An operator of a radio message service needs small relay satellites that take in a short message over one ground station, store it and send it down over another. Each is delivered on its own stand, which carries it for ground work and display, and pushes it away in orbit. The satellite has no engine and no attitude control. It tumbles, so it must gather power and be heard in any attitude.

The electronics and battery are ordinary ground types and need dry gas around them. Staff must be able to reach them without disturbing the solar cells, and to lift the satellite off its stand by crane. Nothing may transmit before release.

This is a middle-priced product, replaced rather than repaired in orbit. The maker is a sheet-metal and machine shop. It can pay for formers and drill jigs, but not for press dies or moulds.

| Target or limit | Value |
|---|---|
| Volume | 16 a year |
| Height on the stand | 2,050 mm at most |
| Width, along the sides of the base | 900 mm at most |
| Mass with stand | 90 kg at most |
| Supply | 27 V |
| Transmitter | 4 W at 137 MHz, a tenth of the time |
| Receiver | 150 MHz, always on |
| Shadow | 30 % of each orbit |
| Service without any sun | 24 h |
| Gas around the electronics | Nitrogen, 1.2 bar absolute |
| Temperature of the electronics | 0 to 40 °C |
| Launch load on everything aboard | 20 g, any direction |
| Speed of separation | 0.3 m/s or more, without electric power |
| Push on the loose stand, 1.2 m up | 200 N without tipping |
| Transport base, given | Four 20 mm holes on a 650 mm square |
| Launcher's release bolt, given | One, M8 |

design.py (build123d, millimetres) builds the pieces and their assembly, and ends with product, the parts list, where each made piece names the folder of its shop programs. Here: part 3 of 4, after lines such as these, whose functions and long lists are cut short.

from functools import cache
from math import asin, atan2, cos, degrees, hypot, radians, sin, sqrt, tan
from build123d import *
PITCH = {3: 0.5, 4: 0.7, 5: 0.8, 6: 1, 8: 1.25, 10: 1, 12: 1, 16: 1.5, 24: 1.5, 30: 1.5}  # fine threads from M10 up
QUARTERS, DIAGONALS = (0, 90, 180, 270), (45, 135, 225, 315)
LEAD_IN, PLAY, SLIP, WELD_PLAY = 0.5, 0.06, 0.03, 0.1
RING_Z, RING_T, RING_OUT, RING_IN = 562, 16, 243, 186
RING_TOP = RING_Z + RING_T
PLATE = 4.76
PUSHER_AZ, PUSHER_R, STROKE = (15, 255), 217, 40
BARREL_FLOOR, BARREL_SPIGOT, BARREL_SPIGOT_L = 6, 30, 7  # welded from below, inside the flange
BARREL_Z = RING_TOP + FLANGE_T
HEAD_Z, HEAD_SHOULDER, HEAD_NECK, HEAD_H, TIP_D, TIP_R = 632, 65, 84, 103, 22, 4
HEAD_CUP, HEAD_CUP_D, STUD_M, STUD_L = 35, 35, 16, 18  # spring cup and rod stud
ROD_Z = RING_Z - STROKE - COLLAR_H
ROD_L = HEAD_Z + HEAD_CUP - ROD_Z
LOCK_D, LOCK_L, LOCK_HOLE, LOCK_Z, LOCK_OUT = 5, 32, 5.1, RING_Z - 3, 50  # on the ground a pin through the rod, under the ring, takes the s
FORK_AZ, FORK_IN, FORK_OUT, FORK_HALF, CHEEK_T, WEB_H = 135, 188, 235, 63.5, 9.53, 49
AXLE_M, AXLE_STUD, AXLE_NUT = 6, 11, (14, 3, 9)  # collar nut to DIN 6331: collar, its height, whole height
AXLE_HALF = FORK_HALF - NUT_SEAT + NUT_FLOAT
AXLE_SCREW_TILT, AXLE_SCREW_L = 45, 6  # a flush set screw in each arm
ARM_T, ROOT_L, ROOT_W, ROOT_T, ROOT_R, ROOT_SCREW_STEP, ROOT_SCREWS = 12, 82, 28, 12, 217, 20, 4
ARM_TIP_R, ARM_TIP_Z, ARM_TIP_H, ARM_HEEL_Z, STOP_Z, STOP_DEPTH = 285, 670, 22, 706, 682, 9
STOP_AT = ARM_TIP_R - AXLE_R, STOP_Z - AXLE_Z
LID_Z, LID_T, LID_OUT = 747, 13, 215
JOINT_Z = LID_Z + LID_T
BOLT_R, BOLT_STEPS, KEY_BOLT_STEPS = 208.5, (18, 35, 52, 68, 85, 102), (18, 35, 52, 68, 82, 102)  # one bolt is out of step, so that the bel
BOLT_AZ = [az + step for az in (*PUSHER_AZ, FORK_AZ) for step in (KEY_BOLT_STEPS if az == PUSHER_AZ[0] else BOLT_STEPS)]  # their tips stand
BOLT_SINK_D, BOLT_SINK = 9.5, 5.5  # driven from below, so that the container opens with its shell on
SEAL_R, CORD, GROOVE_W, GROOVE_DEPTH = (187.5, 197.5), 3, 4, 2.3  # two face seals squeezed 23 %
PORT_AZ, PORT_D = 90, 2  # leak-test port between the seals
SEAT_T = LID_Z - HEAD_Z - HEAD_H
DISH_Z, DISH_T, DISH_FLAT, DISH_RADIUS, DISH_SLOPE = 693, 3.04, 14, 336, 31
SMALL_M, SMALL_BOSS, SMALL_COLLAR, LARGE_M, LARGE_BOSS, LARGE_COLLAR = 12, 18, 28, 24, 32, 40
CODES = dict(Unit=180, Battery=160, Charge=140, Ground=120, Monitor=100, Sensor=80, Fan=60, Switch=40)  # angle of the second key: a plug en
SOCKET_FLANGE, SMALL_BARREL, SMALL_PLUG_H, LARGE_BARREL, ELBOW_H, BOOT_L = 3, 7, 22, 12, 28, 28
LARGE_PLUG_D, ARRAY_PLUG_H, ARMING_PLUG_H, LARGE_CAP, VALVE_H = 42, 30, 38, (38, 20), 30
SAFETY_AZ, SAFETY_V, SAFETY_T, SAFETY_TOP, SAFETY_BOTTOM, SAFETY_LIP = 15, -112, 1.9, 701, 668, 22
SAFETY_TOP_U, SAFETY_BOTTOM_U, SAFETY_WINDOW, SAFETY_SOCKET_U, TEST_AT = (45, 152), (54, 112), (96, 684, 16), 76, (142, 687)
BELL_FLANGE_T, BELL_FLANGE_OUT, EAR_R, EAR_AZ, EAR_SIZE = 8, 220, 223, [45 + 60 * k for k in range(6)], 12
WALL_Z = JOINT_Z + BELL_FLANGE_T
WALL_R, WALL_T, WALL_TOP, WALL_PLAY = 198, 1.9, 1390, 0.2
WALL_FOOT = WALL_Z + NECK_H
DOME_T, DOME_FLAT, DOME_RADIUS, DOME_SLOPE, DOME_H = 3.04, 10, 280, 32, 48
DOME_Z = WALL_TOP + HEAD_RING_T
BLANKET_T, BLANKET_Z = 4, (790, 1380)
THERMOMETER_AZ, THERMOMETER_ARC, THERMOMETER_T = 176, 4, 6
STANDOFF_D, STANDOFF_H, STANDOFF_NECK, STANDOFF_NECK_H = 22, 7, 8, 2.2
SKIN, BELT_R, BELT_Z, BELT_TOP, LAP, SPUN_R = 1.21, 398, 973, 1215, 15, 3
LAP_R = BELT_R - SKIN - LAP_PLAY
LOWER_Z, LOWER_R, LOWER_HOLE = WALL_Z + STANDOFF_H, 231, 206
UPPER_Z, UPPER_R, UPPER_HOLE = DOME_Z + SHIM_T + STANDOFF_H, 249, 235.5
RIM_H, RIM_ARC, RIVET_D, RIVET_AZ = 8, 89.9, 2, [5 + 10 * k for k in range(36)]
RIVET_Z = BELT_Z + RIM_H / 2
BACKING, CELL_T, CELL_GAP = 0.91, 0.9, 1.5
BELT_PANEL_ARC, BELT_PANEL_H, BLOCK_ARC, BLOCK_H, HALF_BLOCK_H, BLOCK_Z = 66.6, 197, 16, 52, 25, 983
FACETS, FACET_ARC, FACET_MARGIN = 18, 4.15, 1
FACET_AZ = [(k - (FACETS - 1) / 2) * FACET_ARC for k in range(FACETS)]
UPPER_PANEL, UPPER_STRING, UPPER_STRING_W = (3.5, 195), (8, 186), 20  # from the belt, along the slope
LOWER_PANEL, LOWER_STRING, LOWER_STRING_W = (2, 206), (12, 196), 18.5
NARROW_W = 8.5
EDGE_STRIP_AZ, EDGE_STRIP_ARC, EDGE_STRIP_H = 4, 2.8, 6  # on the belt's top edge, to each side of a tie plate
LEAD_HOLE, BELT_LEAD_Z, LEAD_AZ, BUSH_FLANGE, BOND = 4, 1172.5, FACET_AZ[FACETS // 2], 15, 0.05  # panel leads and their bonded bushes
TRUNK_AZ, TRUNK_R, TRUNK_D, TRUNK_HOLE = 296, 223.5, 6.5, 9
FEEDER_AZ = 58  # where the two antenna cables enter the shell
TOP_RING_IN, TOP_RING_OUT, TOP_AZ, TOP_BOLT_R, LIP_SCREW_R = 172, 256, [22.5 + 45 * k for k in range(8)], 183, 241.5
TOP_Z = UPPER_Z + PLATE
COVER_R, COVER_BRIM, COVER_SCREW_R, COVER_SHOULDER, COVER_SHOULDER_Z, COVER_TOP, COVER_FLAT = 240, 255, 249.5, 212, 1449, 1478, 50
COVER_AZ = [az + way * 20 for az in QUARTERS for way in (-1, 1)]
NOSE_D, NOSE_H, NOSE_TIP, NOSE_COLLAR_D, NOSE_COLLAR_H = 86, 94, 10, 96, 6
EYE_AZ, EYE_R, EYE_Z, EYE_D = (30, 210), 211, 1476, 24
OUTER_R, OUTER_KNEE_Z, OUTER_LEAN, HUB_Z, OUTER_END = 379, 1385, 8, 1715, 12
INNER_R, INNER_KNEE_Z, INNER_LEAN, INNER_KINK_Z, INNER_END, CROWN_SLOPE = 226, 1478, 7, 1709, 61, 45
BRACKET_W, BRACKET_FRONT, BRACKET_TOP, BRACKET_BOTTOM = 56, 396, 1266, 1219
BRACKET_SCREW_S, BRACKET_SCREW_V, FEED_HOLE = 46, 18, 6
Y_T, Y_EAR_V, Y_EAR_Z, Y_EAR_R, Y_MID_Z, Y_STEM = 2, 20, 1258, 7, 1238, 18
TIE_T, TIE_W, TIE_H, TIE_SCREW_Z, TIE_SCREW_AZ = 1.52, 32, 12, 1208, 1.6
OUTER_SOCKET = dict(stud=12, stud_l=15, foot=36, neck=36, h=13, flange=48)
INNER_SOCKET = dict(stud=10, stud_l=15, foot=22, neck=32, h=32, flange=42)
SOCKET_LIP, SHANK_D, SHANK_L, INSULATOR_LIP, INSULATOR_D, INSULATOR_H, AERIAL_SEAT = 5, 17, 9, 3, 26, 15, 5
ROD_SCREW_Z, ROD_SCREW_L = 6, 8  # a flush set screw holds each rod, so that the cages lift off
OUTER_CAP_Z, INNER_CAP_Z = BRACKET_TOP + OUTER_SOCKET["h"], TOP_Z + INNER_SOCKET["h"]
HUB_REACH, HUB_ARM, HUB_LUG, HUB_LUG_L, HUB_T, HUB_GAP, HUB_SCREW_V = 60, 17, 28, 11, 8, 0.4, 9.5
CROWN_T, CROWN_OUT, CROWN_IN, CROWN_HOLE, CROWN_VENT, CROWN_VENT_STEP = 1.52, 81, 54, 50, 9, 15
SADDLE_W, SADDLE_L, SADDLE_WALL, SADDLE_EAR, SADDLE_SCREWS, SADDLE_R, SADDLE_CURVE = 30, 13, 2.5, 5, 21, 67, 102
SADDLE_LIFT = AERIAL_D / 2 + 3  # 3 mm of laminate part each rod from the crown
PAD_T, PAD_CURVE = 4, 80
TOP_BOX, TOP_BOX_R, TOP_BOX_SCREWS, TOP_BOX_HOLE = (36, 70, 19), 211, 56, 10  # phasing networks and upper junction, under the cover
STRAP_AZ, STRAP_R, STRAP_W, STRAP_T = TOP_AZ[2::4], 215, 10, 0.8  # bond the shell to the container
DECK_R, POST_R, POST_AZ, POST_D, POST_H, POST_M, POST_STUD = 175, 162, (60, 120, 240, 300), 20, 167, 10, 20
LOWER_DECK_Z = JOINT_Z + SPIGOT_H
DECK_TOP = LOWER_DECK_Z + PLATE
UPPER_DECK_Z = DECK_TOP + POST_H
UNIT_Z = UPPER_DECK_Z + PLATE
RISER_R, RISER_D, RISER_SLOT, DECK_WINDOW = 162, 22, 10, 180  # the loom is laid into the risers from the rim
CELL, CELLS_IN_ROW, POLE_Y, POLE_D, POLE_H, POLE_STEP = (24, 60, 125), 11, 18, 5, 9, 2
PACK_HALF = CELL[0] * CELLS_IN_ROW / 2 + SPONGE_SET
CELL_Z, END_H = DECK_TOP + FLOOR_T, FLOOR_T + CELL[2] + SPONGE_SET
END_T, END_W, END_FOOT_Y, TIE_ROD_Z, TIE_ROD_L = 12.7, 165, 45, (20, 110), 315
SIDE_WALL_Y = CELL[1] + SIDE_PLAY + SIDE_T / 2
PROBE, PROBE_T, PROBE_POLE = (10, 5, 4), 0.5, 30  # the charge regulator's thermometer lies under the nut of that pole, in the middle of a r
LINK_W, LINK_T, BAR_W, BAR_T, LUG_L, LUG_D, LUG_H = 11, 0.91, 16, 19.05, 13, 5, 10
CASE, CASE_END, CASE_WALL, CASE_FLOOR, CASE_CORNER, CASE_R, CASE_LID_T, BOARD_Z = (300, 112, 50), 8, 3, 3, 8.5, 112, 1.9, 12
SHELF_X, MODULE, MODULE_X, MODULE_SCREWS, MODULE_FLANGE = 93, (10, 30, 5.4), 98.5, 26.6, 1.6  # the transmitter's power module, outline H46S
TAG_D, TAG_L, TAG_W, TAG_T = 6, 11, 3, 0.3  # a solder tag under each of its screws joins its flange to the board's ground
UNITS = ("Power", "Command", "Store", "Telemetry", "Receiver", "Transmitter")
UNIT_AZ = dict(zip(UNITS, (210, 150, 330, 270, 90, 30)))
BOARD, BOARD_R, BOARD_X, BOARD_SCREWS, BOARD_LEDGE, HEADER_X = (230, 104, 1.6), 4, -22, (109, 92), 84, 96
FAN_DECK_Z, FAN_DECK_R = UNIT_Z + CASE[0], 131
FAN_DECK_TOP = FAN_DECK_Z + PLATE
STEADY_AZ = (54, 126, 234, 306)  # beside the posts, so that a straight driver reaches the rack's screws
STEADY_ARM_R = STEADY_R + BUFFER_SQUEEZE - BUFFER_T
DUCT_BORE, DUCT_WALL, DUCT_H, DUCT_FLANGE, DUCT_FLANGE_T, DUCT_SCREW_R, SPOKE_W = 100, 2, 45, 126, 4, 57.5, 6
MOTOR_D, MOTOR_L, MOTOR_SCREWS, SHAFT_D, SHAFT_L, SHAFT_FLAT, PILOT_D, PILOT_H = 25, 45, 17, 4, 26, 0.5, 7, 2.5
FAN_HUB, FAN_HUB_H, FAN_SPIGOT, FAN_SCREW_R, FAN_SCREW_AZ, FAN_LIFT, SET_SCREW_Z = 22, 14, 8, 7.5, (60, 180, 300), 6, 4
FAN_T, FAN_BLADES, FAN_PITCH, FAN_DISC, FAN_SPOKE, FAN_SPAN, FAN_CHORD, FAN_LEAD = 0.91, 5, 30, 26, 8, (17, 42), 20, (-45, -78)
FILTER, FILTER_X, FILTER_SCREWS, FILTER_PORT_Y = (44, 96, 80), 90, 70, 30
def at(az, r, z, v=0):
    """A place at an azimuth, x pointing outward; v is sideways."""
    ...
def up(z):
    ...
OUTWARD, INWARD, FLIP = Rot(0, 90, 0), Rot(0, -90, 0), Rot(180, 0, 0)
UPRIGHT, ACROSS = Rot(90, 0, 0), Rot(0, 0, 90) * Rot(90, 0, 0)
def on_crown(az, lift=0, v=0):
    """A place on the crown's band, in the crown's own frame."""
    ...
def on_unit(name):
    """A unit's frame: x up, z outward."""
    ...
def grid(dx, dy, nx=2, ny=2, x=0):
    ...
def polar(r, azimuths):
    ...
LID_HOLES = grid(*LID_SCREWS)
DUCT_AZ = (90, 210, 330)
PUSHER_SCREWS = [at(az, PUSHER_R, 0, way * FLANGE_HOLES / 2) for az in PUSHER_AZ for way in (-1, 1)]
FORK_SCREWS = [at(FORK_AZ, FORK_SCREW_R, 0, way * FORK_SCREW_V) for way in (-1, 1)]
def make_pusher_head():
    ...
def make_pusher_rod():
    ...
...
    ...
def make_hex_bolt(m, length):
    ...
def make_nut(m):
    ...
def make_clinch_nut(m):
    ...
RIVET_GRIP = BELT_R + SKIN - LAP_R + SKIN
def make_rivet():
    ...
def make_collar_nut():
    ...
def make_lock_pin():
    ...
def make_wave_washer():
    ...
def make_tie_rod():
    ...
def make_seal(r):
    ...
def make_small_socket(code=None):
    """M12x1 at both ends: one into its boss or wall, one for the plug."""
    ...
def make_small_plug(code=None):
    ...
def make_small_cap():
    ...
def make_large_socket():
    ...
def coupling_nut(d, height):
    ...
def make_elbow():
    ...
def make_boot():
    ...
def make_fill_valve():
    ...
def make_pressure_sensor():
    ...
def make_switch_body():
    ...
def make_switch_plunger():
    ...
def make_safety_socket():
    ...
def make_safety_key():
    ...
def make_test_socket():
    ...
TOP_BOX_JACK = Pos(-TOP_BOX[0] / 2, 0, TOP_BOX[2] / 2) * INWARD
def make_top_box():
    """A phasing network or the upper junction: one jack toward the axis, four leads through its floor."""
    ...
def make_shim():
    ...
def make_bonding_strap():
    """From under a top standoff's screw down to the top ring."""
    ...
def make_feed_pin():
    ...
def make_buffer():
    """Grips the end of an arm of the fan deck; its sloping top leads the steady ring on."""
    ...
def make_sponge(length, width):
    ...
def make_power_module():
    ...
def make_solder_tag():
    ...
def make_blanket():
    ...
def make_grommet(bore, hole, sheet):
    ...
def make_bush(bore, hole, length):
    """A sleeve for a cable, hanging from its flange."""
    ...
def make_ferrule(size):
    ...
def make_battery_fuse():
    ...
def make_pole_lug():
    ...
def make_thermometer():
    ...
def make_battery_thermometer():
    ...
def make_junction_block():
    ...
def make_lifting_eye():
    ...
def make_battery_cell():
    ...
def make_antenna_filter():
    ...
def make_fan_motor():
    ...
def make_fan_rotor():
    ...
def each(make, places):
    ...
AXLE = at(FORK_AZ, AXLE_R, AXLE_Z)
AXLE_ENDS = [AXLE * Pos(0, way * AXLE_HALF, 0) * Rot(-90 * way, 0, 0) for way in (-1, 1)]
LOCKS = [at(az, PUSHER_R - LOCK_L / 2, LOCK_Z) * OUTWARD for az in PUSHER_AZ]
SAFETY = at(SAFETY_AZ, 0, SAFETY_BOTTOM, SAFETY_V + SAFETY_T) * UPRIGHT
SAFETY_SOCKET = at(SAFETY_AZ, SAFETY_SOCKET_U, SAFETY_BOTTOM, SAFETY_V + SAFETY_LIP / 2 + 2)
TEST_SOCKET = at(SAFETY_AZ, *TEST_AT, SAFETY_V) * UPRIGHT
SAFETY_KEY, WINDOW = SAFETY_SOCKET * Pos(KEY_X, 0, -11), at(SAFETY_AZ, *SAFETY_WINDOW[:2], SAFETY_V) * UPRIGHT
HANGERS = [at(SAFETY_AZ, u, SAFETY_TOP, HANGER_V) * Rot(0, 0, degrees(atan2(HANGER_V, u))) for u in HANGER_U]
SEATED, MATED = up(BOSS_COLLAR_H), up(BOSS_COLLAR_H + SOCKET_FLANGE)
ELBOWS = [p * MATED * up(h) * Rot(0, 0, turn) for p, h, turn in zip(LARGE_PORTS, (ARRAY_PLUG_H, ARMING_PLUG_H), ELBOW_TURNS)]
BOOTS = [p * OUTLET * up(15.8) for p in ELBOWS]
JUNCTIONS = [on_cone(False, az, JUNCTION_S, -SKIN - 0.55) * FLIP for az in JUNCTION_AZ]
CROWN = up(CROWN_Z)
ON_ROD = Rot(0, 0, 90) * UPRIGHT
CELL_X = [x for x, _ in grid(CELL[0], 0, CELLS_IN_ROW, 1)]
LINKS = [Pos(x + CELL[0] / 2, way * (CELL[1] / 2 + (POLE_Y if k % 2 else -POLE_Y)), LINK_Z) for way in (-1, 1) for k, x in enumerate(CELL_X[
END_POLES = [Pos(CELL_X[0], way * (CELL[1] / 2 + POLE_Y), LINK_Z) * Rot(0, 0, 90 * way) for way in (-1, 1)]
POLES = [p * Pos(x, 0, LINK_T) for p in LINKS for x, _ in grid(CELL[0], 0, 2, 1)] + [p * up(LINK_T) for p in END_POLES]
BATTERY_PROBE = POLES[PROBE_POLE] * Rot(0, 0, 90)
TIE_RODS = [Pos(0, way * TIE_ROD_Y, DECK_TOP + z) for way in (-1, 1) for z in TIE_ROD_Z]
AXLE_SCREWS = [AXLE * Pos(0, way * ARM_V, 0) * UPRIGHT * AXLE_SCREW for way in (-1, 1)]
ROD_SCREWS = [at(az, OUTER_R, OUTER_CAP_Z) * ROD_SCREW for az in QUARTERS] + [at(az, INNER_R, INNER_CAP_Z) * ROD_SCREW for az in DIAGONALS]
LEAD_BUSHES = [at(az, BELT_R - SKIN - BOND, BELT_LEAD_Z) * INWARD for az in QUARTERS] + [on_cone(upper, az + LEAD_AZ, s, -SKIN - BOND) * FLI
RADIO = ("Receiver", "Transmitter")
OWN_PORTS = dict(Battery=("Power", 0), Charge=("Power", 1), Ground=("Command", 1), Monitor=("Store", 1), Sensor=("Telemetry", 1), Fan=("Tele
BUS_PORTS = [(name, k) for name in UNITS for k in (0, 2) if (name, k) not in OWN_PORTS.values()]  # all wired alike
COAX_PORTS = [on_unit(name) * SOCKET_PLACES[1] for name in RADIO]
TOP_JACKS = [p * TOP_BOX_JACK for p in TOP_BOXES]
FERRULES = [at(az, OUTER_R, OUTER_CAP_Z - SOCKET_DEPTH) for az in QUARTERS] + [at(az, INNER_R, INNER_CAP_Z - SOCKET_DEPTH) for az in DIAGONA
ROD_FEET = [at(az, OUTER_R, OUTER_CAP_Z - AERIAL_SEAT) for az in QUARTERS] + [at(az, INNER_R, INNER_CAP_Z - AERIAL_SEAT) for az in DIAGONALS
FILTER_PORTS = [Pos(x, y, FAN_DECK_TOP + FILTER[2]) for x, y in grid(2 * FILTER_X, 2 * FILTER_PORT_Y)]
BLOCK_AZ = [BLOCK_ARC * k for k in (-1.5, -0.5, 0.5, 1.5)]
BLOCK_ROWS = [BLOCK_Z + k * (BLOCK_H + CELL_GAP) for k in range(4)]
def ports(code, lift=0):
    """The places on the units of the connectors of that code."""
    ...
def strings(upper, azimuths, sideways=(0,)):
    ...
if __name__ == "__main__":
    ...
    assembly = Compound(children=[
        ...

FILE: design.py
        *each(make_pusher_spring(), [at(az, PUSHER_R, BARREL_Z + BARREL_FLOOR) for az in PUSHER_AZ]),  # Pusher spring
        *each(make_pusher_head(), [at(az, PUSHER_R, HEAD_Z) for az in PUSHER_AZ]),  # Pusher head
        *each(make_pusher_rod(), [at(az, PUSHER_R, ROD_Z) for az in PUSHER_AZ]),  # Pusher rod
        *each(make_lock_pin(), LOCKS),  # Lock pin
        *each(make_fork_cheek(), [AXLE * Pos(0, way * (FORK_HALF - CHEEK_T / 2), 0) * UPRIGHT for way in (-1, 1)]),  # Fork cheek
        *each(make_fork_web(), [at(FORK_AZ, FORK_OUT, RING_TOP) * ACROSS]),  # Fork web
        *each(make_fork_foot(), [at(FORK_AZ, FORK_IN, RING_TOP)]),  # Fork foot
        *each(make_flat_screw(6, 45), [p * up(BARREL_Z) for p in PUSHER_SCREWS] + [p * up(RING_TOP + CHEEK_T) for p in FORK_SCREWS]),  # Stand screw
        *each(make_nut(6), [p * up(RING_Z) * FLIP for p in PUSHER_SCREWS + FORK_SCREWS]),  # Stand nut
        *each(make_lid_flange(), [up(LID_Z)]),  # Lid flange
        *each(make_base_dish(), [up(DISH_Z)]),  # Base dish
        *each(make_small_boss(), SMALL_PORTS + [VALVE_PORT, SENSOR_PORT] + FEED_PORTS + [SWITCH_PORT]),  # Small boss
        *each(make_large_boss(), LARGE_PORTS),  # Large boss
        *each(make_short_hanger(), HANGERS[:1]),  # Short hanger
        *each(make_long_hanger(), HANGERS[1:]),  # Long hanger
        *each(make_safety_bracket(), [SAFETY]),  # Safety bracket
        *each(make_pan_screw(4, 8), [p * up(-SAFETY_T) * FLIP for p in HANGERS] + [p * up(-SKIN - 0.52) * FLIP for p in BRACKET_SCREWS]),  # Bracket screw
        *each(make_safety_socket(), [SAFETY_SOCKET]),  # Safety socket
        *each(make_safety_key(), [SAFETY_KEY]),  # Safety key
        *each(make_grommet(10, SAFETY_WINDOW[2], SAFETY_T), [WINDOW * FLIP]),  # Window grommet
        *each(make_test_socket(), [TEST_SOCKET]),  # Test socket
        *each(make_nut(8), [SAFETY_SOCKET * up(SAFETY_T), TEST_SOCKET * up(-SAFETY_T) * FLIP] + [at(az, EYE_R, UPPER_Z) * FLIP for az in EYE_AZ]),  # Nut M8
        *each(make_small_socket(), [p * SEATED for p in SMALL_PORTS]),  # Sealed socket
        *each(make_small_cap(), [p * MATED for p in SMALL_PORTS[:3]] + [TEST_SOCKET * up(SOCKET_FLANGE)]),  # Small cap
        *each(make_large_socket(), [p * SEATED for p in LARGE_PORTS]),  # Large socket
        *each(coupling_nut(LARGE_PLUG_D, ARRAY_PLUG_H), [LARGE_PORTS[0] * MATED]),  # Array plug
        *each(coupling_nut(LARGE_PLUG_D, ARMING_PLUG_H), [LARGE_PORTS[1] * MATED]),  # Arming plug
        *each(make_elbow(), ELBOWS),  # Plug elbow
        *each(make_boot(), BOOTS),  # Cable boot
        *each(coupling_nut(*LARGE_CAP), [LARGE_PORTS[2] * MATED]),  # Large cap
        *each(make_fill_valve(), [VALVE_PORT * SEATED]),  # Fill valve
        *each(make_pressure_sensor(), [SENSOR_PORT * SEATED]),  # Pressure sensor
        *each(make_cap_screw(4, 6), [at(PORT_AZ, LID_OUT, LID_Z + LID_T / 2 - 1) * OUTWARD]),  # Port screw
        *each(make_switch_body(), [at(az, PUSHER_R, LID_Z) for az in PUSHER_AZ]),  # Separation switch
        *each(make_switch_plunger(), [at(az, PUSHER_R, LID_Z) for az in PUSHER_AZ]),  # Switch plunger
        *each(make_small_socket("Switch"), [SWITCH_PORT * SEATED]),  # Switch socket
        *each(make_small_plug("Switch"), [SWITCH_PORT * MATED]),  # Switch plug
        *each(make_seat_pad(), [at(az, PUSHER_R, LID_Z - SEAT_T) for az in PUSHER_AZ]),  # Seat pad
        *each(make_pan_screw(4, 20), [p * up(LID_Z - SEAT_T) * FLIP for p in SEAT_HOLES]),  # Seat screw
        *each(make_yoke(), [AXLE * UPRIGHT]),  # Yoke
        *each(make_yoke_axle(), [AXLE * UPRIGHT]),  # Yoke axle
        *each(make_collar_nut(), AXLE_ENDS),  # Axle nut
        *each(make_set_screw(4, AXLE_SCREW_L), AXLE_SCREWS),  # Axle screw
        *each(make_hex_bolt(5, 20), [at(FORK_AZ, ARM_TIP_R + 13, STOP_Z, way * ARM_V) * OUTWARD for way in (-1, 1)]),  # Stop screw
        *each(make_nut(5), [at(FORK_AZ, ARM_TIP_R, STOP_Z, way * ARM_V) * OUTWARD for way in (-1, 1)]),  # Stop nut
        *each(make_cap_screw(6, 20), [p * up(LID_Z - ROOT_T) * FLIP for p in ROOT_HOLES]),  # Yoke screw
        *each(make_seal(SEAL_R[0]), [up(JOINT_Z - GROOVE_DEPTH / 2)]),  # Inner seal
        *each(make_seal(SEAL_R[1]), [up(JOINT_Z - GROOVE_DEPTH / 2)]),  # Outer seal
        *each(make_bell_flange(), [up(JOINT_Z)]),  # Bell flange
        *each(make_container_wall(), [up(WALL_FOOT)]),  # Container wall
        *each(make_steady_ring(), [up(FAN_DECK_Z)]),  # Steady ring
        *each(make_head_ring(), [up(WALL_TOP)]),  # Head ring
        *each(make_head_dome(), [up(DOME_Z + DOME_H)]),  # Head dome
        *each(make_cap_screw(5, 20), [at(az, BOLT_R, LID_Z + BOLT_SINK) * FLIP for az in BOLT_AZ]),  # Flange bolt
        *each(make_small_socket(), [p * SEATED for p in FEED_PORTS]),  # Feedthrough
        *each(make_top_box(), TOP_BOXES[:2]),  # Phasing network
        *each(make_top_box(), TOP_BOXES[2:]),  # Top junction
        *each(make_pan_screw(3, 25), [p * up(TOP_Z + TOP_BOX[2]) for p in TOP_BOX_FEET]),  # Box screw
        *each(make_shim(), [at(az, TOP_BOLT_R, DOME_Z) for az in TOP_AZ]),  # Top shim
        *each(make_bonding_strap(), [at(az, TOP_BOLT_R, TOP_Z) for az in STRAP_AZ]),  # Bonding strap
        *each(make_pan_screw(3, 6), [at(az, STRAP_R, TOP_Z + STRAP_T) for az in STRAP_AZ]),  # Strap screw
        *each(make_thermometer(), [at(THERMOMETER_AZ, 0, JOINT_Z)]),  # Thermometer
        *each(make_blanket(), [up(BLANKET_Z[0])]),  # Blanket
        *each(make_standoff(), [at(az, EAR_R, WALL_Z) for az in EAR_AZ] + [at(az, EAR_R, JOINT_Z) * FLIP for az in EAR_AZ]),  # Shell standoff
        *each(make_standoff(), [at(az, TOP_BOLT_R, UPPER_Z) * FLIP for az in TOP_AZ] + [at(az, TOP_BOLT_R, TOP_Z) for az in TOP_AZ]),  # Top standoff
        *each(make_cap_screw(5, 30), [at(az, EAR_R, JOINT_Z - STANDOFF_H) * FLIP for az in EAR_AZ] + [at(az, TOP_BOLT_R, TOP_Z + STANDOFF_H + STRAP_T * (az in STRAP_AZ)) for az in TOP_AZ]),  # Standoff screw
        *each(make_lower_cone(), [up(LOWER_Z)]),  # Lower cone
        *each(make_clinch_nut(5), [at(az, EAR_R, LOWER_Z + SKIN) for az in EAR_AZ]),  # Clinch nut M5
        *each(make_grommet(TRUNK_D, TRUNK_HOLE, SKIN), [at(az, TRUNK_R, LOWER_Z) for az in (TRUNK_AZ, FEEDER_AZ)]),  # Trunk grommet
        *each(make_belt(), [up(BELT_Z)]),  # Belt
        *each(make_rim_strip(), [at(az, 0, BELT_Z) for az in DIAGONALS]),  # Rim strip
        *each(make_rivet(), [at(az, BELT_R + SKIN, RIVET_Z) * OUTWARD for az in RIVET_AZ]),  # Rim rivet
        *each(make_edge_strip(), [at(az + way * EDGE_STRIP_AZ, 0, BELT_TOP - EDGE_STRIP_H) for az in QUARTERS for way in (-1, 1)]),  # Edge strip
        *each(make_upper_cone(), [up(UPPER_Z)]),  # Upper cone
        *each(make_clinch_nut(3), [at(az, LIP_SCREW_R, UPPER_Z - SKIN) * FLIP for az in TOP_AZ] + [at(az, LAP_R - SKIN, TIE_SCREW_Z) * INWARD for az in TIE_AZ]),  # Clinch nut M3
        *each(make_belt_bead(), [at(az, 0, BEAD_HIGH) for az in QUARTERS]),  # Belt bead
        *each(make_lower_bead(), [at(az, 0, LOWER_BEAD[1]) for az in DIAGONALS]),  # Lower bead
        *each(make_rim_bead(), [at(az, 0, RIM_BEAD[1]) for az in DIAGONALS]),  # Rim bead
        *each(make_top_bead(), [at(az, 0, UPPER_BEAD[1]) for az in DIAGONALS]),  # Top bead
        *each(make_belt_backing(), [at(az, 0, BELT_Z + RIM_H) for az in QUARTERS]),  # Belt backing
        *each(make_upper_backing(), [at(az, 0, BELT_TOP) for az in DIAGONALS]),  # Upper backing
        *each(make_lower_backing(), [at(az, 0, BELT_Z) for az in DIAGONALS]),  # Lower backing
        *each(make_cell_block(BLOCK_H), [at(az + step, 0, z) for az in QUARTERS for step in BLOCK_AZ for z in BLOCK_ROWS[:3]]),  # Solar block
        *each(make_cell_block(HALF_BLOCK_H), [at(az + step, 0, BLOCK_ROWS[3]) for az in QUARTERS for step in BLOCK_AZ]),  # Solar half block
        *each(make_cell_string(UPPER_STRING, UPPER_STRING_W), strings(True, FACET_AZ[1:])),  # Upper string
        *each(make_cell_string(UPPER_STRING, NARROW_W + 2), strings(True, FACET_AZ[:1])),  # Upper narrow string
        *each(make_cell_string(LOWER_STRING, LOWER_STRING_W), strings(False, FACET_AZ[:-1])),  # Lower string
        *each(make_cell_string(LOWER_STRING, NARROW_W), strings(False, FACET_AZ[-1:], (-5, 6))),  # Lower narrow string
        *each(make_bush(2.1, LEAD_HOLE, BOND + SKIN + BACKING), LEAD_BUSHES),  # Lead bush
        *each(make_junction_block(), JUNCTIONS),  # Junction block
        *each(make_socket_bracket(), [Rot(0, 0, az) * BRACKET_ORIGIN for az in QUARTERS]),  # Socket bracket
        *each(make_y_plate(), [at(az, BRACKET_FRONT, Y_EAR_Z) * ACROSS for az in QUARTERS]),  # Y plate
        *each(make_pan_screw(4, 6), [at(az, BRACKET_FRONT + Y_T, z, v) * OUTWARD for az in QUARTERS for v, z in Y_SCREWS]),  # Y plate screw
        *each(make_tie_plate(), [at(az, 0, TIE_SCREW_Z - TIE_H / 2) for az in QUARTERS]),  # Tie plate
        *each(make_pan_screw(3, 6), [at(az, BELT_R + TIE_T, TIE_SCREW_Z) * OUTWARD for az in TIE_AZ] + [at(az, COVER_SCREW_R, TOP_Z + SKIN) for az in COVER_AZ]),  # Skin screw
        *each(make_top_ring(), [up(UPPER_Z)]),  # Top ring
        *each(make_flat_screw(3, 8), [at(az, LIP_SCREW_R, TOP_Z) for az in TOP_AZ]),  # Lip screw
        *each(make_lifting_eye(), [Pos(x, y, TOP_Z) for x, y in polar(EYE_R, EYE_AZ)]),  # Lifting eye
        *each(make_top_cover(), [up(COVER_TOP)]),  # Top cover
        *each(make_blade(), [at(az, 0, COVER_SHOULDER_Z) for az in QUARTERS]),  # Blade
        *each(make_nose_collar(), [up(COVER_TOP)]),  # Nose collar
        *each(make_nose_cone(), [up(COVER_TOP + NOSE_COLLAR_H)]),  # Nose cone
        *each(make_cap_screw(8, 25), [up(COVER_TOP - SKIN) * FLIP]),  # Nose screw
        *each(make_outer_socket(), [at(az, OUTER_R, BRACKET_TOP) for az in QUARTERS]),  # Outer socket
        *each(make_outer_insulator(), [at(az, OUTER_R, OUTER_CAP_Z) for az in QUARTERS]),  # Outer insulator
        *each(make_outer_rod(), ROD_FEET[:4]),  # Outer rod
        *each(make_rod_sleeve(), [at(az, HUB_REACH, HUB_Z) * OUTWARD for az in (90, 270)]),  # Rod sleeve
        *each(make_hub_half(), [up(HUB_Z), up(HUB_Z) * FLIP]),  # Hub half
        *each(make_pan_screw(3, 20), [p * up(HUB_Z + HUB_GAP / 2 + HUB_T) for p in HUB_SCREWS]),  # Hub screw
        *each(make_nut(3), [p * up(HUB_Z - HUB_GAP / 2 - HUB_T) * FLIP for p in HUB_SCREWS] + [CROWN * p * up(-CROWN_T - PAD_T) * FLIP for p in SADDLE_HOLES]),  # Nut M3
        *each(make_inner_socket(), [at(az, INNER_R, TOP_Z) for az in DIAGONALS]),  # Inner socket
        *each(make_nut(INNER_SOCKET["stud"]), [at(az, INNER_R, UPPER_Z) * FLIP for az in DIAGONALS]),  # Socket nut
        *each(make_ferrule(OUTER_SOCKET), FERRULES[:4]),  # Outer ferrule
        *each(make_ferrule(INNER_SOCKET), FERRULES[4:]),  # Inner ferrule
        *each(make_wave_washer(), [p * up(LEAD_IN) for p in FERRULES]),  # Ferrule washer
        *each(make_feed_pin(), ROD_FEET),  # Feed pin
        *each(make_inner_insulator(), [at(az, INNER_R, INNER_CAP_Z) for az in DIAGONALS]),  # Inner insulator
        *each(make_pan_screw(3, 8), [foot * screw for foot, size in zip(ROD_FEET, [OUTER_SOCKET] * 4 + [INNER_SOCKET] * 4) for screw in insulator_screws(size["flange"], AERIAL_SEAT + INSULATOR_LIP)]),  # Insulator screw
        *each(make_inner_rod(), ROD_FEET[4:]),  # Inner rod
        *each(make_set_screw(4, ROD_SCREW_L), ROD_SCREWS),  # Rod screw
        *each(make_crown(), [CROWN]),  # Crown
        *each(make_saddle(), [CROWN * on_crown(az, SADDLE_LIFT) * ON_ROD for az in DIAGONALS]),  # Saddle
        *each(make_crown_pad(), [CROWN * on_crown(az, -CROWN_T) * ON_ROD for az in DIAGONALS]),  # Crown pad
        *each(make_pan_screw(3, 14), [CROWN * p * up(SADDLE_EAR) for p in SADDLE_HOLES]),  # Saddle screw
        *each(make_lower_deck(), [up(LOWER_DECK_Z)]),  # Lower deck
        *each(make_frame_post(), [at(az, POST_R, DECK_TOP) for az in POST_AZ]),  # Frame post
        *each(make_upper_deck(), [up(UPPER_DECK_Z)]),  # Upper deck
        *each(make_grommet(18, RISER_D, PLATE), [at(az, RISER_R, z) for z in (LOWER_DECK_Z, UPPER_DECK_Z) for az in (0, 180)]),  # Riser grommet
        *each(make_cap_screw(6, 16), [at(az, POST_R, UNIT_Z) for az in POST_AZ] + [Pos(x, y, LOWER_DECK_Z) * FLIP for x, y in END_FEET]),  # Deck screw
        *each(make_battery_cell(), [Pos(x, way * CELL[1] / 2, CELL_Z) for way in (-1, 1) for x in CELL_X]),  # Battery cell
        *each(make_cell_floor(), [up(DECK_TOP)]),  # Cell floor
        *each(make_side_wall(), [Pos(0, way * SIDE_WALL_Y, DECK_TOP) * UPRIGHT for way in (-1, 1)]),  # Side wall
        *each(make_battery_thermometer(), [BATTERY_PROBE]),  # Battery thermometer
        *each(make_cell_link(), LINKS[:-1]),  # Cell link
        *each(make_pole_lug(), END_POLES),  # Pole lug
        *each(make_battery_fuse(), LINKS[-1:]),  # Battery fuse
        *each(make_nut(POLE_D), [p * up(PROBE_T * (k == PROBE_POLE)) for k, p in enumerate(POLES)]),  # Cell nut
        *each(make_end_plate(), [Pos(way * (PACK_HALF + END_T / 2), 0, DECK_TOP) * ACROSS for way in (-1, 1)]),  # End plate
        *each(make_tie_rod(), [p * OUTWARD * up(TIE_ROD_L / 2) for p in TIE_RODS]),  # Tie rod
        *each(make_nut(5), [p * turn * up(PACK_HALF + END_T) for turn in (INWARD, OUTWARD) for p in TIE_RODS]),  # Tie nut
        *each(make_sponge(CELL[2] - 5, CELL[1] - 2), [Pos(way * PACK_HALF, y, CELL_Z + CELL[2] / 2) * Rot(0, -90 * way, 0) for way in (-1, 1) for _, y in grid(0, CELL[1], 1, 2)]),  # End sponge

        *each(make_sponge(CELL[0] * CELLS_IN_ROW - 4, BAR_W), [Pos(0, way * CELL[1] / 2, DECK_TOP + END_H) * FLIP for way in (-1, 1)]),  # Bar sponge
        *each(make_hold_down_bar(), [Pos(0, way * CELL[1] / 2, DECK_TOP + END_H) for way in (-1, 1)]),  # Hold-down bar
        *each(make_cap_screw(6, 30), [Pos(x, y, DECK_TOP + END_H + BAR_T) for x, y in BAR_SCREWS]),  # Bar screw
        *each(make_unit_case(), [on_unit(name) for name in UNITS]),  # Unit case
        on_unit("Power") * Pos(BOARD_X, 0, BOARD_Z) * make_board(),  # Power board-1
        on_unit("Command") * Pos(BOARD_X, 0, BOARD_Z) * make_board(),  # Command board-1
        on_unit("Store") * Pos(BOARD_X, 0, BOARD_Z) * make_board(),  # Store board-1
        on_unit("Telemetry") * Pos(BOARD_X, 0, BOARD_Z) * make_board(),  # Telemetry board-1
        on_unit("Receiver") * Pos(BOARD_X, 0, BOARD_Z) * make_board(),  # Receiver board-1
        on_unit("Transmitter") * Pos(BOARD_X, 0, BOARD_Z) * make_board(),  # Transmitter board-1
        *each(make_pan_screw(3, 8), [on_unit(name) * Pos(x, y, BOARD_Z + BOARD[2]) for name in UNITS for x, y in CASE_BOSSES]),  # Board screw
        *each(make_power_module(), [on_unit("Transmitter") * Pos(MODULE_X, 0, BOARD_Z)]),  # Power module
        *each(make_solder_tag(), [on_unit("Transmitter") * Pos(x, y, BOARD_Z + MODULE_FLANGE) for x, y in MODULE_HOLES]),  # Earth tag
        *each(make_cap_screw(3, 8), [on_unit("Transmitter") * Pos(x, y, BOARD_Z + MODULE_FLANGE + TAG_T) for x, y in MODULE_HOLES]),  # Module screw
        *each(make_unit_lid(), [on_unit(name) * up(CASE[2]) for name in UNITS]),  # Unit lid
        *each(make_pan_screw(3, 8), [on_unit(name) * Pos(x, y, CASE[2] + CASE_LID_T) for name in UNITS for x, y in LID_HOLES]),  # Lid screw
        *each(make_cap_screw(5, 12), [p * up(UPPER_DECK_Z) * FLIP for p in UNIT_FEET] + [p * up(FAN_DECK_TOP) for p in UNIT_MOUNTS]),  # Unit screw
        *each(make_small_socket("Unit"), ports("Unit")),  # Unit socket
        *each(make_small_plug("Unit"), ports("Unit", SOCKET_FLANGE)),  # Harness plug
        *each(make_small_socket("Battery"), ports("Battery")),  # Battery socket
        *each(make_small_plug("Battery"), ports("Battery", SOCKET_FLANGE)),  # Battery plug
        *each(make_small_socket("Charge"), ports("Charge")),  # Charge socket
        *each(make_small_plug("Charge"), ports("Charge", SOCKET_FLANGE)),  # Charge plug
        *each(make_small_socket("Ground"), ports("Ground")),  # Ground socket
        *each(make_small_plug("Ground"), ports("Ground", SOCKET_FLANGE)),  # Ground plug
        *each(make_small_socket("Monitor"), ports("Monitor")),  # Monitor socket
        *each(make_small_plug("Monitor"), ports("Monitor", SOCKET_FLANGE)),  # Monitor plug
        *each(make_small_socket("Sensor"), ports("Sensor")),  # Sensor socket
        *each(make_small_plug("Sensor"), ports("Sensor", SOCKET_FLANGE)),  # Sensor plug
        *each(make_small_socket("Fan"), ports("Fan")),  # Fan socket
        *each(make_small_plug("Fan"), ports("Fan", SOCKET_FLANGE)),  # Fan plug
        *each(make_small_plug(), [SMALL_PORTS[3] * MATED, TOP_JACKS[2]]),  # Shell plug
        *each(make_small_socket(), COAX_PORTS),  # Coax socket
        *each(make_small_plug(), [p * up(SOCKET_FLANGE) for p in COAX_PORTS] + FILTER_PORTS + [p * MATED for p in FEED_PORTS] + TOP_JACKS[:2]),  # Coax plug
        *each(make_fan_deck(), [up(FAN_DECK_Z)]),  # Fan deck
        *each(make_buffer(), [at(az, STEADY_ARM_R, FAN_DECK_Z) for az in STEADY_AZ]),  # Rack buffer
        *each(make_grommet(3, FEED_HOLE, PLATE), [Pos(*FAN_LEAD, FAN_DECK_Z)]),  # Deck grommet
        *each(make_antenna_filter(), [Pos(way * FILTER_X, 0, FAN_DECK_TOP) for way in (-1, 1)]),  # Antenna filter
        *each(make_cap_screw(4, 12), [Pos(x, y, FAN_DECK_Z) * FLIP for x, y in FILTER_HOLES]),  # Filter screw
        *each(make_fan_motor(), [up(FAN_DECK_Z)]),  # Fan motor
        *each(make_fan_rotor(), [up(FAN_DECK_Z)]),  # Fan rotor
        *each(make_cap_screw(3, 10), [Pos(x, 0, FAN_DECK_TOP) for x, _ in grid(MOTOR_SCREWS, 0, 2, 1)]),  # Motor screw
        *each(make_fan_hub(), [up(FAN_DECK_TOP + FAN_LIFT)]),  # Fan hub
        *each(make_impeller(), [up(FAN_DECK_TOP + FAN_LIFT + FAN_HUB_H)]),  # Impeller
        *each(make_pan_screw(3, 6), [at(az, FAN_SCREW_R, FAN_DECK_TOP + FAN_LIFT + FAN_HUB_H + FAN_T) for az in FAN_SCREW_AZ]),  # Fan screw
        *each(make_set_screw(3, 8), [Pos(SHAFT_D / 2 - SHAFT_FLAT + 8, 0, FAN_DECK_TOP + FAN_LIFT + SET_SCREW_Z) * OUTWARD]),  # Impeller screw
        *each(make_fan_duct(), [up(FAN_DECK_TOP)]),  # Fan duct
        *each(make_cap_screw(3, 8), [at(az, DUCT_SCREW_R, FAN_DECK_TOP + DUCT_FLANGE_T) for az in DUCT_AZ]),  # Duct screw
    ])

    # ------------------------------------------------------------ pieces
    ALLOY, SHEET, STEEL, LAMINATE = "aluminium 6061-T6", "aluminium 5052-H32", "mild steel S235", "phenolic laminate"
    MIRROR, OLIVE, TAN, GOLD = "chrome", "#55502c paint", "#c89a52 paint", "#b9832e paint"
    GREEN, CREAM, WHITE, BROWN, AMBER = "#1f4a22 paint", "#ece2c0 paint", "#eeeae0 paint", "#6e3520 plastic", "#d6a640 plastic"
    BLACK, RED, BLUE, SILICON = "#221f1c plastic", "#b0141c plastic", "#2b4a78 plastic", "#111a3c plastic"

    def thread(male, m, start, end, x=0, y=0):
        return {"male": male, "d": m, "pitch": PITCH[m], "from": [x, y, start], "to": [x, y, end]}

    def made(material, finish, *names, **words):
        return {name: {"folder": name.lower().replace(" ", "_").replace("-", "_"), "material": material, "finish": finish, **words} for name in names}

    def bought(what, finish, grams, *threads, **words):
        return {"bought": what, "finish": finish, "grams": grams, **({"threads": list(threads)} if threads else {}), **words}

    small_ends = thread(True, SMALL_M, 0, -10), thread(True, SMALL_M, SOCKET_FLANGE, SOCKET_FLANGE + SMALL_BARREL)
    small_nut, large_nut = thread(False, SMALL_M, 0, SMALL_BARREL), thread(False, 30, 0, LARGE_BARREL)
    jack = {**thread(True, SMALL_M, 0, 0), "from": list(TOP_BOX_JACK.position), "to": list((TOP_BOX_JACK * up(SMALL_BARREL)).position)}
    fan_motor, plunger_switch = "DC motor 27 V 2 W 4000 rpm with two ball bearings", "sealed plunger switch M12 with return spring and potted leads, normally closed, opens at 1 mm, 28 V 1 A"
    safety_switch, elbow_plug = "safety pin switch, open while its ball-detent key is in, 28 V 3 A", "circular elbow plug, 19 poles, 5 A"
    poles = dict(Unit="12 poles, 1.5 A", Battery="4 poles, 12 A", Charge="8 poles, 2 A", Ground="5 poles, 4 A", Monitor="8 poles, 2 A", Sensor="3 poles, 4 A", Fan="3 poles, 4 A", Switch="4 poles, 4 A")
    pieces = {
        **made(ALLOY, "aluminium", "Stand ring", "Long diagonal", "Half diagonal", "Base side", "Foot lug", "Leg", "Gusset", "Bell flange", "Steady ring", "Head ring",
               "Socket bracket", "Top ring", "Lower deck", "Upper deck", "Fan deck", "Frame post", "End plate", "Hold-down bar", "Unit case", "Unit lid", "Fan duct", "Fan hub"),
        **made(ALLOY, "aluminium", "Yoke", threads=[{**thread(False, 5, 0, 0), "from": [*STOP_AT, v], "to": [STOP_AT[0] - STOP_DEPTH, STOP_AT[1], v]} for v in (-ARM_V, ARM_V)]),
        **made(ALLOY, "aluminium", "Outer socket", threads=[thread(True, OUTER_SOCKET["stud"], 0, -OUTER_SOCKET["stud_l"])]),
        **made(ALLOY, "aluminium", "Inner socket", threads=[thread(True, INNER_SOCKET["stud"], 0, -INNER_SOCKET["stud_l"])]),
        **made(ALLOY, GOLD, "Lid flange", "Small boss", "Large boss", "Short hanger", "Long hanger"),
        **made(ALLOY, CREAM, "Nose collar"),
        **made(SHEET, GOLD, "Base dish"),
        **made(SHEET, "aluminium", "Container wall", "Head dome", "Tie plate", "Edge strip", "Impeller"),
        **made(SHEET, MIRROR, "Lower cone", "Belt", "Upper cone"),
        **made(SHEET, TAN, "Rim strip", "Belt backing", "Upper backing", "Lower backing"),
        **made(SHEET, GREEN, "Top cover"),
        **made(LAMINATE, GREEN, "Blade"),
        **made(SHEET, CREAM, "Outer rod", "Inner rod", "Crown"),
        **made(SHEET, WHITE, "Safety bracket"),
        **made("aluminium 1050-H14", "aluminium", "Belt bead", "Lower bead", "Rim bead", "Top bead"),
        **made(STEEL, OLIVE, "Pusher flange", "Pusher barrel", "Fork cheek", "Fork web", "Fork foot"),
        **made("steel C45", "blackened steel", "Foot bush"),
        **made("steel C45", "blackened steel", "Pusher rod", threads=[thread(True, STUD_M, ROD_L, ROD_L + STUD_L)]),
        **made("stainless steel 303", "stainless steel", "Pusher head", threads=[thread(False, STUD_M, HEAD_CUP, HEAD_CUP + STUD_L + 3)]),
        **made("stainless steel 303", "stainless steel", "Yoke axle", threads=[thread(True, AXLE_M, way * AXLE_HALF, way * (AXLE_HALF + AXLE_STUD)) for way in (-1, 1)]),
        **made("brass C360", "brass", "Seat pad"),
        **made("spring steel", "steel", "Pusher spring"),
        **made(LAMINATE, BROWN, "Shell standoff", "Outer insulator", "Inner insulator", "Rod sleeve", "Side wall", "Cell floor"),
        **made(LAMINATE, AMBER, "Hub half", "Saddle", "Crown pad"),
        **made(LAMINATE, BLACK, "Y plate"),
        **made(LAMINATE, "#4a4230 plastic", "Nose cone"),
        **made("acrylic", "white plastic", "Label plate"),
        **made("copper", "copper", "Cell link"),
        **made("FR4", "green plastic", *[name + " board" for name in UNITS]),
        **{name: {"bought": size} for name, size in {
            "Bush screw": "ISO4026 M6x16", "Stand screw": "ISO10642 M6x45", "Stand nut": "ISO4032 M6", "Bracket screw": "ISO7045 M4x8", "Nut M8": "ISO4032 M8", "Socket nut": "ISO4032 M10x1",
            "Seat screw": "ISO7045 M4x20", "Lock pin": f"ISO2338 {LOCK_D}x{LOCK_L}", "Ferrule washer": "DIN137 M8", "Yoke screw": "ISO4762 M6x20", "Flange bolt": "ISO4762 M5x20", "Standoff screw": "ISO4762 M5x30",
            "Clinch nut M5": "CLINCH M5", "Clinch nut M3": "CLINCH M3", "Y plate screw": "ISO7045 M4x6", "Skin screw": "ISO7045 M3x6", "Insulator screw": "ISO7045 M3x8",
            "Lip screw": "ISO10642 M3x8", "Nose screw": "ISO4762 M8x25", "Hub screw": "ISO7045 M3x20", "Nut M3": "ISO4032 M3", "Saddle screw": "ISO7045 M3x14", "Deck screw": "ISO4762 M6x16",
            "Tie rod": f"ROD M5x{TIE_ROD_L}", "Tie nut": "ISO4032 M5", "Bar screw": "ISO4762 M6x30", "Board screw": "ISO7045 M3x8", "Lid screw": "ISO7045 M3x8", "Unit screw": "ISO4762 M5x12",
            "Filter screw": "ISO4762 M4x12", "Motor screw": "ISO4762 M3x10", "Impeller screw": "ISO4026 M3x8", "Fan screw": "ISO7045 M3x6", "Cell nut": "ISO4032 M5", "Duct screw": "ISO4762 M3x8",
            "Axle screw": f"ISO4026 M4x{AXLE_SCREW_L}", "Rod screw": f"ISO4026 M4x{ROD_SCREW_L}", "Box screw": "ISO7045 M3x25", "Strap screw": "ISO7045 M3x6", "Module screw": "ISO4762 M3x8",
            "Inner seal": f"ORING {2 * SEAL_R[0] - CORD:g}x{CORD}", "Outer seal": f"ORING {2 * SEAL_R[1] - CORD:g}x{CORD}"}.items()},
        "Rim rivet": {"bought": f"RIVET {RIVET_D}x{RIVET_GRIP:.2f}", "finish": "aluminium"},
        "Stop screw": {"bought": "ISO4017 M5x20", "finish": "brass"},
        "Stop nut": {"bought": "ISO4032 M5", "finish": "brass"},
        "Axle nut": bought("collar nut DIN 6331 M6", "blackened steel", 5, thread(False, AXLE_M, 0, AXLE_NUT[2])),
        "Port screw": bought("self-sealing socket screw M4x6 with O-ring under its head", "stainless steel", 1.5, thread(True, 4, 0, -6)),
        "Safety socket": bought(safety_switch, WHITE, 22, thread(True, 8, 0, 11)),
        "Safety key": bought(safety_switch, RED, 4),
        "Test socket": bought("panel test receptacle, 4 poles", "brass", 12, thread(True, 8, 0, -11), small_ends[1]),
        "Sealed socket": bought("hermetic circular receptacle M12 with seal, 8 poles, 2 A", "#2c2822 paint", 22, *small_ends),
        "Small cap": bought("screw-on protective cap M12", RED, 2, small_nut),
        "Large socket": bought("hermetic circular receptacle M24 with seal, 19 poles, 5 A", "#2c2822 paint", 85, thread(True, LARGE_M, 0, -10), thread(True, 30, SOCKET_FLANGE, SOCKET_FLANGE + LARGE_BARREL)),
        "Array plug": bought(elbow_plug, BLACK, 55, large_nut),
        "Arming plug": bought(elbow_plug, BLACK, 65, large_nut),
        "Plug elbow": bought(elbow_plug, "#d2bc8c paint", 25),
        "Cable boot": bought("heat-shrink boot with adhesive lining", BLUE, 4),
        "Large cap": bought("screw-on protective cap M30", "#5a1a18 plastic", 20, large_nut),
        "Fill valve": bought("nitrogen fill valve M12 with seal, cap and 2 bar burst disc", "#4a4034 paint", 48, small_ends[0]),
        "Pressure sensor": bought("absolute pressure sensor M12 with seal, 0 to 2 bar, 5 V", "stainless steel", 30, small_ends[0]),
        "Separation switch": bought(plunger_switch, "stainless steel", 9, thread(True, SMALL_M, 0, LID_T)),
        "Switch plunger": bought(plunger_switch, "stainless steel", 3),
        # the coaxial fittings share the outline of the M12 connectors
        "Feedthrough": bought("hermetic coaxial feedthrough M12, 50 ohm", "brass", 24, *small_ends),
        "Phasing network": bought("four-way quadrature hybrid with a tunable match at each output, VHF, 50 ohm, 15 W", "aluminium", 90, jack),
        "Top junction": bought("potted terminal box with four blocking diodes, 3 A, and an M12 receptacle", BROWN, 60, jack),
        "Power module": bought("RF power module RA08H1317M, 135 to 175 MHz, 8 W, 12.5 V, 50 ohm", BLACK, 5),
        "Earth tag": bought("tinned copper solder tag M3", "steel", 0.1, material="copper"),
        "Top shim": bought("laminated peel shim 22 x 5.5 x 4, peeled to fit", "aluminium", 2),
        "Bonding strap": bought("tinned copper braid strap 4 mm2 with two eyelets", "steel", 2, material="copper"),
        "Feed pin": bought("slotted contact pin for a 5 mm bore, with solder cup, gold-plated beryllium copper", "brass", 1.2, flexible=True),
        "Rack buffer": bought("rubber edge buffer 20 x 16 x 14 for 4.8 mm plate", "black rubber", 4, material="rubber"),
        "End sponge": bought("self-adhesive firm sponge pad 120 x 58 x 6", "black rubber", 16, material="foam"),
        "Bar sponge": bought("self-adhesive firm sponge strip 16 x 6, cut to 260", "black rubber", 10, material="foam"),
        "Blanket": bought("multilayer insulation blanket, 25 aluminised films", "#c9a94a plastic", 380, material="felt"),
        "Trunk grommet": bought("cable grommet 6.5 x 9", "black rubber", 0.3, material="silicone"),
        "Deck grommet": bought("cable grommet 3 x 6", "black rubber", 0.3, material="silicone"),
        "Riser grommet": bought("split cable grommet 18 x 22", "black rubber", 1.5, material="silicone"),
        "Window grommet": bought("cable grommet 10 x 16", "#5a4628 plastic", 0.9, material="silicone"),
        "Lead bush": bought("flanged polyamide cable bush 2.1 x 4", "white plastic", 0.1, material="PA6"),
        "Outer ferrule": bought("tinned flanged crimp ferrule for the braid of 2.5 mm coax, 6 x 18", "brass", 4),
        "Inner ferrule": bought("tinned flanged crimp ferrule for the braid of 2.5 mm coax, 6 x 37", "brass", 7),
        "Thermometer": bought("potted platinum resistance thermometer, 1000 ohm", RED, 1),
        "Battery thermometer": bought("platinum resistance thermometer, 1000 ohm, class A, potted and insulated on a ring lug M5", BLACK, 1.5),
        "Solar block": bought("silicon solar module 110 x 52 with cover glass, on polyimide film, 11.7 V 70 mA", SILICON, 12),
        "Solar half block": bought("silicon solar module 110 x 25 with cover glass, on polyimide film, 5.8 V 70 mA", SILICON, 6),
        "Upper string": bought("silicon solar string 178 x 20 with cover glass, on polyimide film, 13.5 V 39 mA", SILICON, 8),
        "Upper narrow string": bought("silicon solar string 178 x 10.5 with cover glass, on polyimide film, 13.5 V 20 mA", SILICON, 4),
        "Lower string": bought("silicon solar string 184 x 18.5 with cover glass, on polyimide film, 13.5 V 37 mA", SILICON, 7),
        "Lower narrow string": bought("silicon solar string 184 x 8.5 with cover glass, on polyimide film, 13.5 V 17 mA", SILICON, 3),
        "Junction block": bought("potted terminal block with four blocking diodes, 3 A", BROWN, 28),
        "Lifting eye": bought("long-shank eye bolt M8", "#a8181c paint", 70, thread(True, 8, 0, -13)),
        "Battery cell": bought("sealed prismatic NiCd cell 1.2 V 12 Ah in an insulating sleeve", "stainless steel", 470, *[thread(True, POLE_D, CELL[2] + POLE_STEP, CELL[2] + POLE_H, y=way * POLE_Y) for way in (-1, 1)]),
        "Pole lug": bought("crimp ring terminal M5 with anti-rotation tab", "steel", 2),
        "Battery fuse": bought("bolt-down fuse link 5 A, 58 V, M5", BLACK, 5),
        **{f"{code} socket": bought(f"circular receptacle M12, {poles[code]}, second key at {CODES[code]} degrees", "aluminium", 14, *small_ends) for code in ("Unit", *OWN_PORTS)},
        "Switch socket": bought(f"hermetic circular receptacle M12 with seal, {poles['Switch']}, second key at {CODES['Switch']} degrees", "#2c2822 paint", 22, *small_ends),
        **{"Harness plug" if code == "Unit" else f"{code} plug": bought(f"circular plug M12, {poles[code]}, second keyway at {CODES[code]} degrees", "#4c5a3c paint", 14, small_nut) for code in CODES},
        "Shell plug": bought("keyed circular plug M12, 8 poles, 2 A", "#4c5a3c paint", 14, small_nut),
        "Coax socket": bought("coaxial bulkhead jack M12, 50 ohm", "brass", 22, *small_ends),
        "Coax plug": bought("coaxial plug M12, 50 ohm", "brass", 18, small_nut),
        "Antenna filter": bought("helical band-pass filter, VHF, 50 ohm, 15 W", "aluminium", 620, *[thread(False, 4, 0, 10, y=y) for _, y in grid(0, FILTER_SCREWS, 1, 2)],
                                 *[thread(True, SMALL_M, FILTER[2], FILTER[2] + SMALL_BARREL, y=way * FILTER_PORT_Y) for way in (-1, 1)]),
        "Fan motor": bought(fan_motor, "steel", 85, *[thread(False, 3, 0, -7, x) for x, _ in grid(MOTOR_SCREWS, 0, 2, 1)]),
        "Fan rotor": bought(fan_motor, "steel", 35),
    }
    pieces["Top standoff"] = pieces["Shell standoff"]

    # ------------------------------------------------------------ joins
    def n(name, first, last=None):
        return [f"{name}-{k}" for k in range(first, (last or first) + 1)]

    def share(name, k, count):
        """The k-th set of so many copies."""
        return n(name, k * count + 1, (k + 1) * count)

    def joined(how, one, others):
        return [[other, one, how] for other in others]

    diagonal_at = ("Half diagonal-1", "Long diagonal-1", "Half diagonal-2", "Long diagonal-1")
    belt_cells = [share("Solar block", k, 12) + share("Solar half block", k, 4) for k in range(4)]
    upper_cells = [share("Upper string", k, FACETS - 1) + share("Upper narrow string", k, 1) for k in range(4)]
    lower_cells = [share("Lower string", k, FACETS - 1) + share("Lower narrow string", k, 2) for k in range(4)]
    # Every screw, nut and coupling ring of the satellite is locked with lacquer, which is not listed as a join
    joins = [
        # TIG welds; the fork is welded in its inside corners only, so that its sole stays flat
        *joined("weld", "Long diagonal-1", n("Half diagonal", 1, 2)),
        *[j for k in range(4) for j in joined("weld", diagonal_at[k], [f"Foot lug-{k + 1}", f"Leg-{k + 1}", f"Base side-{(k + 1) % 4 + 1}", f"Base side-{(k + 2) % 4 + 1}"])],
        *joined("weld", "Stand ring-1", n("Leg", 1, 4) + n("Gusset", 1, 8)),
        *[j for k in range(4) for j in joined("weld", f"Leg-{k + 1}", share("Gusset", k, 2))],
        *joined("weld", "Fork foot-1", n("Fork cheek", 1, 2) + ["Fork web-1"]), *joined("weld", "Fork web-1", n("Fork cheek", 1, 2)), *[[f"Pusher barrel-{k}", f"Pusher flange-{k}", "weld"] for k in (1, 2)],
        *joined("weld", "Base dish-1", ["Lid flange-1", "Short hanger-1", "Long hanger-1"] + n("Small boss", 1, 9) + n("Large boss", 1, 3)),
        *joined("weld", "Container wall-1", ["Bell flange-1", "Steady ring-1", "Head ring-1"]), ["Head dome-1", "Head ring-1", "weld"],
        *joined("press", "Lower cone-1", n("Clinch nut M5", 1, 6)), *joined("press", "Upper cone-1", n("Clinch nut M3", 1, 16)),
        # silicone under panels and cells, epoxy elsewhere
        *joined("glue", "Belt-1", n("Belt backing", 1, 4)), *joined("glue", "Upper cone-1", n("Upper backing", 1, 4)), *joined("glue", "Lower cone-1", n("Lower backing", 1, 4) + n("Junction block", 1, 2)),
        *[j for k in range(4) for zone, cells in (("Belt", belt_cells), ("Upper", upper_cells), ("Lower", lower_cells)) for j in joined("glue", f"{zone} backing-{k + 1}", cells[k])],
        *joined("glue", "Belt-1", n("Belt bead", 1, 4) + n("Edge strip", 1, 8) + n("Lead bush", 1, 4)), *joined("glue", "Lower cone-1", n("Lower bead", 1, 4) + n("Lead bush", 5, 8)),
        *joined("glue", "Upper cone-1", n("Rim bead", 1, 4) + n("Top bead", 1, 4) + n("Lead bush", 9, 12) + n("Socket bracket", 1, 4)), *joined("glue", "Top cover-1", n("Blade", 1, 4)),
        *[[f"Rod sleeve-{k}", f"Outer rod-{2 * k}", "glue"] for k in (1, 2)], *[[f"Cable boot-{k}", f"Plug elbow-{k}", "glue"] for k in (1, 2)],
        *[[f"Feed pin-{k + first}", f"{cage} insulator-{k}", "glue"] for k in range(1, 5) for cage, first in (("Outer", 0), ("Inner", 4))], *[[f"Saddle-{k}", f"Inner rod-{k}", "glue"] for k in range(1, 5)],
        *joined("glue", "Fan deck-1", n("Rack buffer", 1, 4)), *[j for k in range(2) for j in joined("glue", f"End plate-{k + 1}", share("End sponge", k, 2))],
        *[[f"Bar sponge-{k}", f"Hold-down bar-{k}", "glue"] for k in (1, 2)], *joined("glue", "Lower deck-1", ["Cell floor-1", *n("Side wall", 1, 2)]),
        *joined("solder", "Transmitter board-1", ["Power module-1", *n("Earth tag", 1, 2)]),
        ["Label plate-1", "Base side-4", "glue"], ["Blanket-1", "Container wall-1", "glue"], ["Thermometer-1", "Bell flange-1", "glue"],
    ]

    # ------------------------------------------------------------ order of assembly
    def xyz(v):
        return [round(c, 4) + 0.0 for c in v]

    def axis(place):
        return xyz(place.z_axis.direction)

    def put(copies, way=None, travel=60, **words):
        return {"put": copies if isinstance(copies, list) else [copies], **({"from": list(way), "travel": travel} if way else {}), **words}

    def one_by_one(copies, places, travel=40):
        return [put(copy, axis(place), travel) for copy, place in zip(copies, places)]

    def group(name, steps, way, travel):
        return [{"group": name, "steps": steps}, put("@" + name, way, travel)]

    def radial(az, rise=0, size=1):
        return xyz(size * Vector(cos(radians(az)), sin(radians(az)), rise))

    def panels(zone, cells, azimuths, rise):
        return [step for k, az in enumerate(azimuths) for step in group(f"{zone} panel {k + 1}", [put(f"{zone} backing-{k + 1}"), put(cells[k], radial(az, rise), 30)], radial(az, rise), 60)]

    def unit(k, name):
        way, own = radial(UNIT_AZ[name]), [f"{code} socket-1" for code, key in OWN_PORTS.items() if key[0] == name] or n("Coax socket", RADIO.index(name) + 1)
        sockets = [f"Unit socket-{i + 1}" for i, key in enumerate(BUS_PORTS) if key[0] == name] + own
        module = [put("Power module-1", way), put(n("Earth tag", 1, 2), way), put(n("Module screw", 1, 2), way)] if name == "Transmitter" else []
        return group(name + " unit", [put(f"Unit case-{k + 1}"), put(f"{name} board-1", way), put(share("Board screw", k, 6), way), *module, put(sockets, UP),
                                      put(f"Unit lid-{k + 1}", way), put(share("Lid screw", k, 4), way)], way, 80)

    UP, DOWN, EAST, WEST = (0, 0, 1), (0, 0, -1), (1, 0, 0), (-1, 0, 0)
    along_axle, against_axle, out_of_hooks = radial(FORK_AZ + 90), radial(FORK_AZ - 90), xyz((AXLE * UPRIGHT * SLOT).x_axis.direction)
    stand = [
        put("Long diagonal-1"), put(n("Half diagonal", 1, 2), UP), put(n("Base side", 1, 4), UP), put(n("Foot lug", 1, 4), UP), put(n("Leg", 1, 4), UP), put("Stand ring-1", UP),
        *[put(share("Gusset", k, 2), radial(az), 80) for k, az in enumerate(DIAGONALS)],
        put(n("Foot bush", 1, 4), UP), *[put(f"Bush screw-{k + 1}", radial(az - 90), 25) for k, az in enumerate(DIAGONALS)], put("Label plate-1", UP),
        *group("fork", [put("Fork foot-1"), put("Fork web-1", UP), put("Fork cheek-1", against_axle), put("Fork cheek-2", along_axle)], UP, 60),
        *[step for k in (1, 2) for step in group(f"pusher {k}", [put(f"Pusher flange-{k}"), put(f"Pusher barrel-{k}", UP)], UP, 60)],
        put(n("Stand screw", 1, 6), UP), put(n("Stand nut", 1, 6), DOWN, 30), put(n("Pusher spring", 1, 2), UP, 110), put(n("Pusher head", 1, 2), UP, 70), put(n("Pusher rod", 1, 2), DOWN, 180),
        *one_by_one(n("Lock pin", 1, 2), LOCKS, LOCK_OUT),
    ]
    battery = [
        put("Lower deck-1"), put("Cell floor-1", UP), put(n("Side wall", 1, 2), UP), *group("fixed end", [put("End plate-1"), put(n("End sponge", 1, 2), EAST)], WEST, 60), put(n("Deck screw", 5, 6), DOWN),
        *[put(cell, UP, 140) for cell in n("Battery cell", 1, 22)], *group("sliding end", [put("End plate-2"), put(n("End sponge", 3, 4), WEST)], EAST, 60),
        put(n("Tie rod", 1, 4), EAST, TIE_ROD_L + 10), put(n("Tie nut", 1, 4), WEST, 20), put(n("Tie nut", 5, 8), EAST, 20), put(n("Deck screw", 7, 8), DOWN),
        put(n("Riser grommet", 1, 2), DOWN, 15), put(n("Cell link", 1, 20) + n("Pole lug", 1, 2) + ["Battery fuse-1"], UP), put("Battery thermometer-1", UP), put(n("Cell nut", 1, 44), UP),
        *[step for k in (1, 2) for step in group(f"bar {k}", [put(f"Hold-down bar-{k}"), put(f"Bar sponge-{k}", DOWN)], UP, 60)], put(n("Bar screw", 1, 4), UP),
    ]
    fan = [
        put("Fan deck-1"), put(["Fan motor-1", "Fan rotor-1"], DOWN), put(n("Motor screw", 1, 2), UP), put("Fan hub-1", UP), put("Impeller screw-1", EAST, 20),
        put("Impeller-1", UP), put(n("Fan screw", 1, 3), UP), put("Deck grommet-1", UP, 15), *[put(f"Rack buffer-{k + 1}", radial(az), 20) for k, az in enumerate(STEADY_AZ)],
        put("Fan duct-1", UP), put(n("Duct screw", 1, 3), UP), put(n("Antenna filter", 1, 2), UP), put(n("Filter screw", 1, 4), DOWN),
    ]
    rack = [
        put("Upper deck-1"), put(n("Riser grommet", 3, 4), UP, 15), *[step for k, name in enumerate(UNITS) for step in unit(k, name)], put(n("Unit screw", 1, 12), DOWN),
        *group("fan", fan, UP, 80), put(n("Unit screw", 13, 24), UP),
    ]
    bell = [put("Bell flange-1"), put("Container wall-1", UP), put("Steady ring-1", UP, 170), *group("head", [put("Head ring-1"), put("Head dome-1", UP)], UP, 60)]
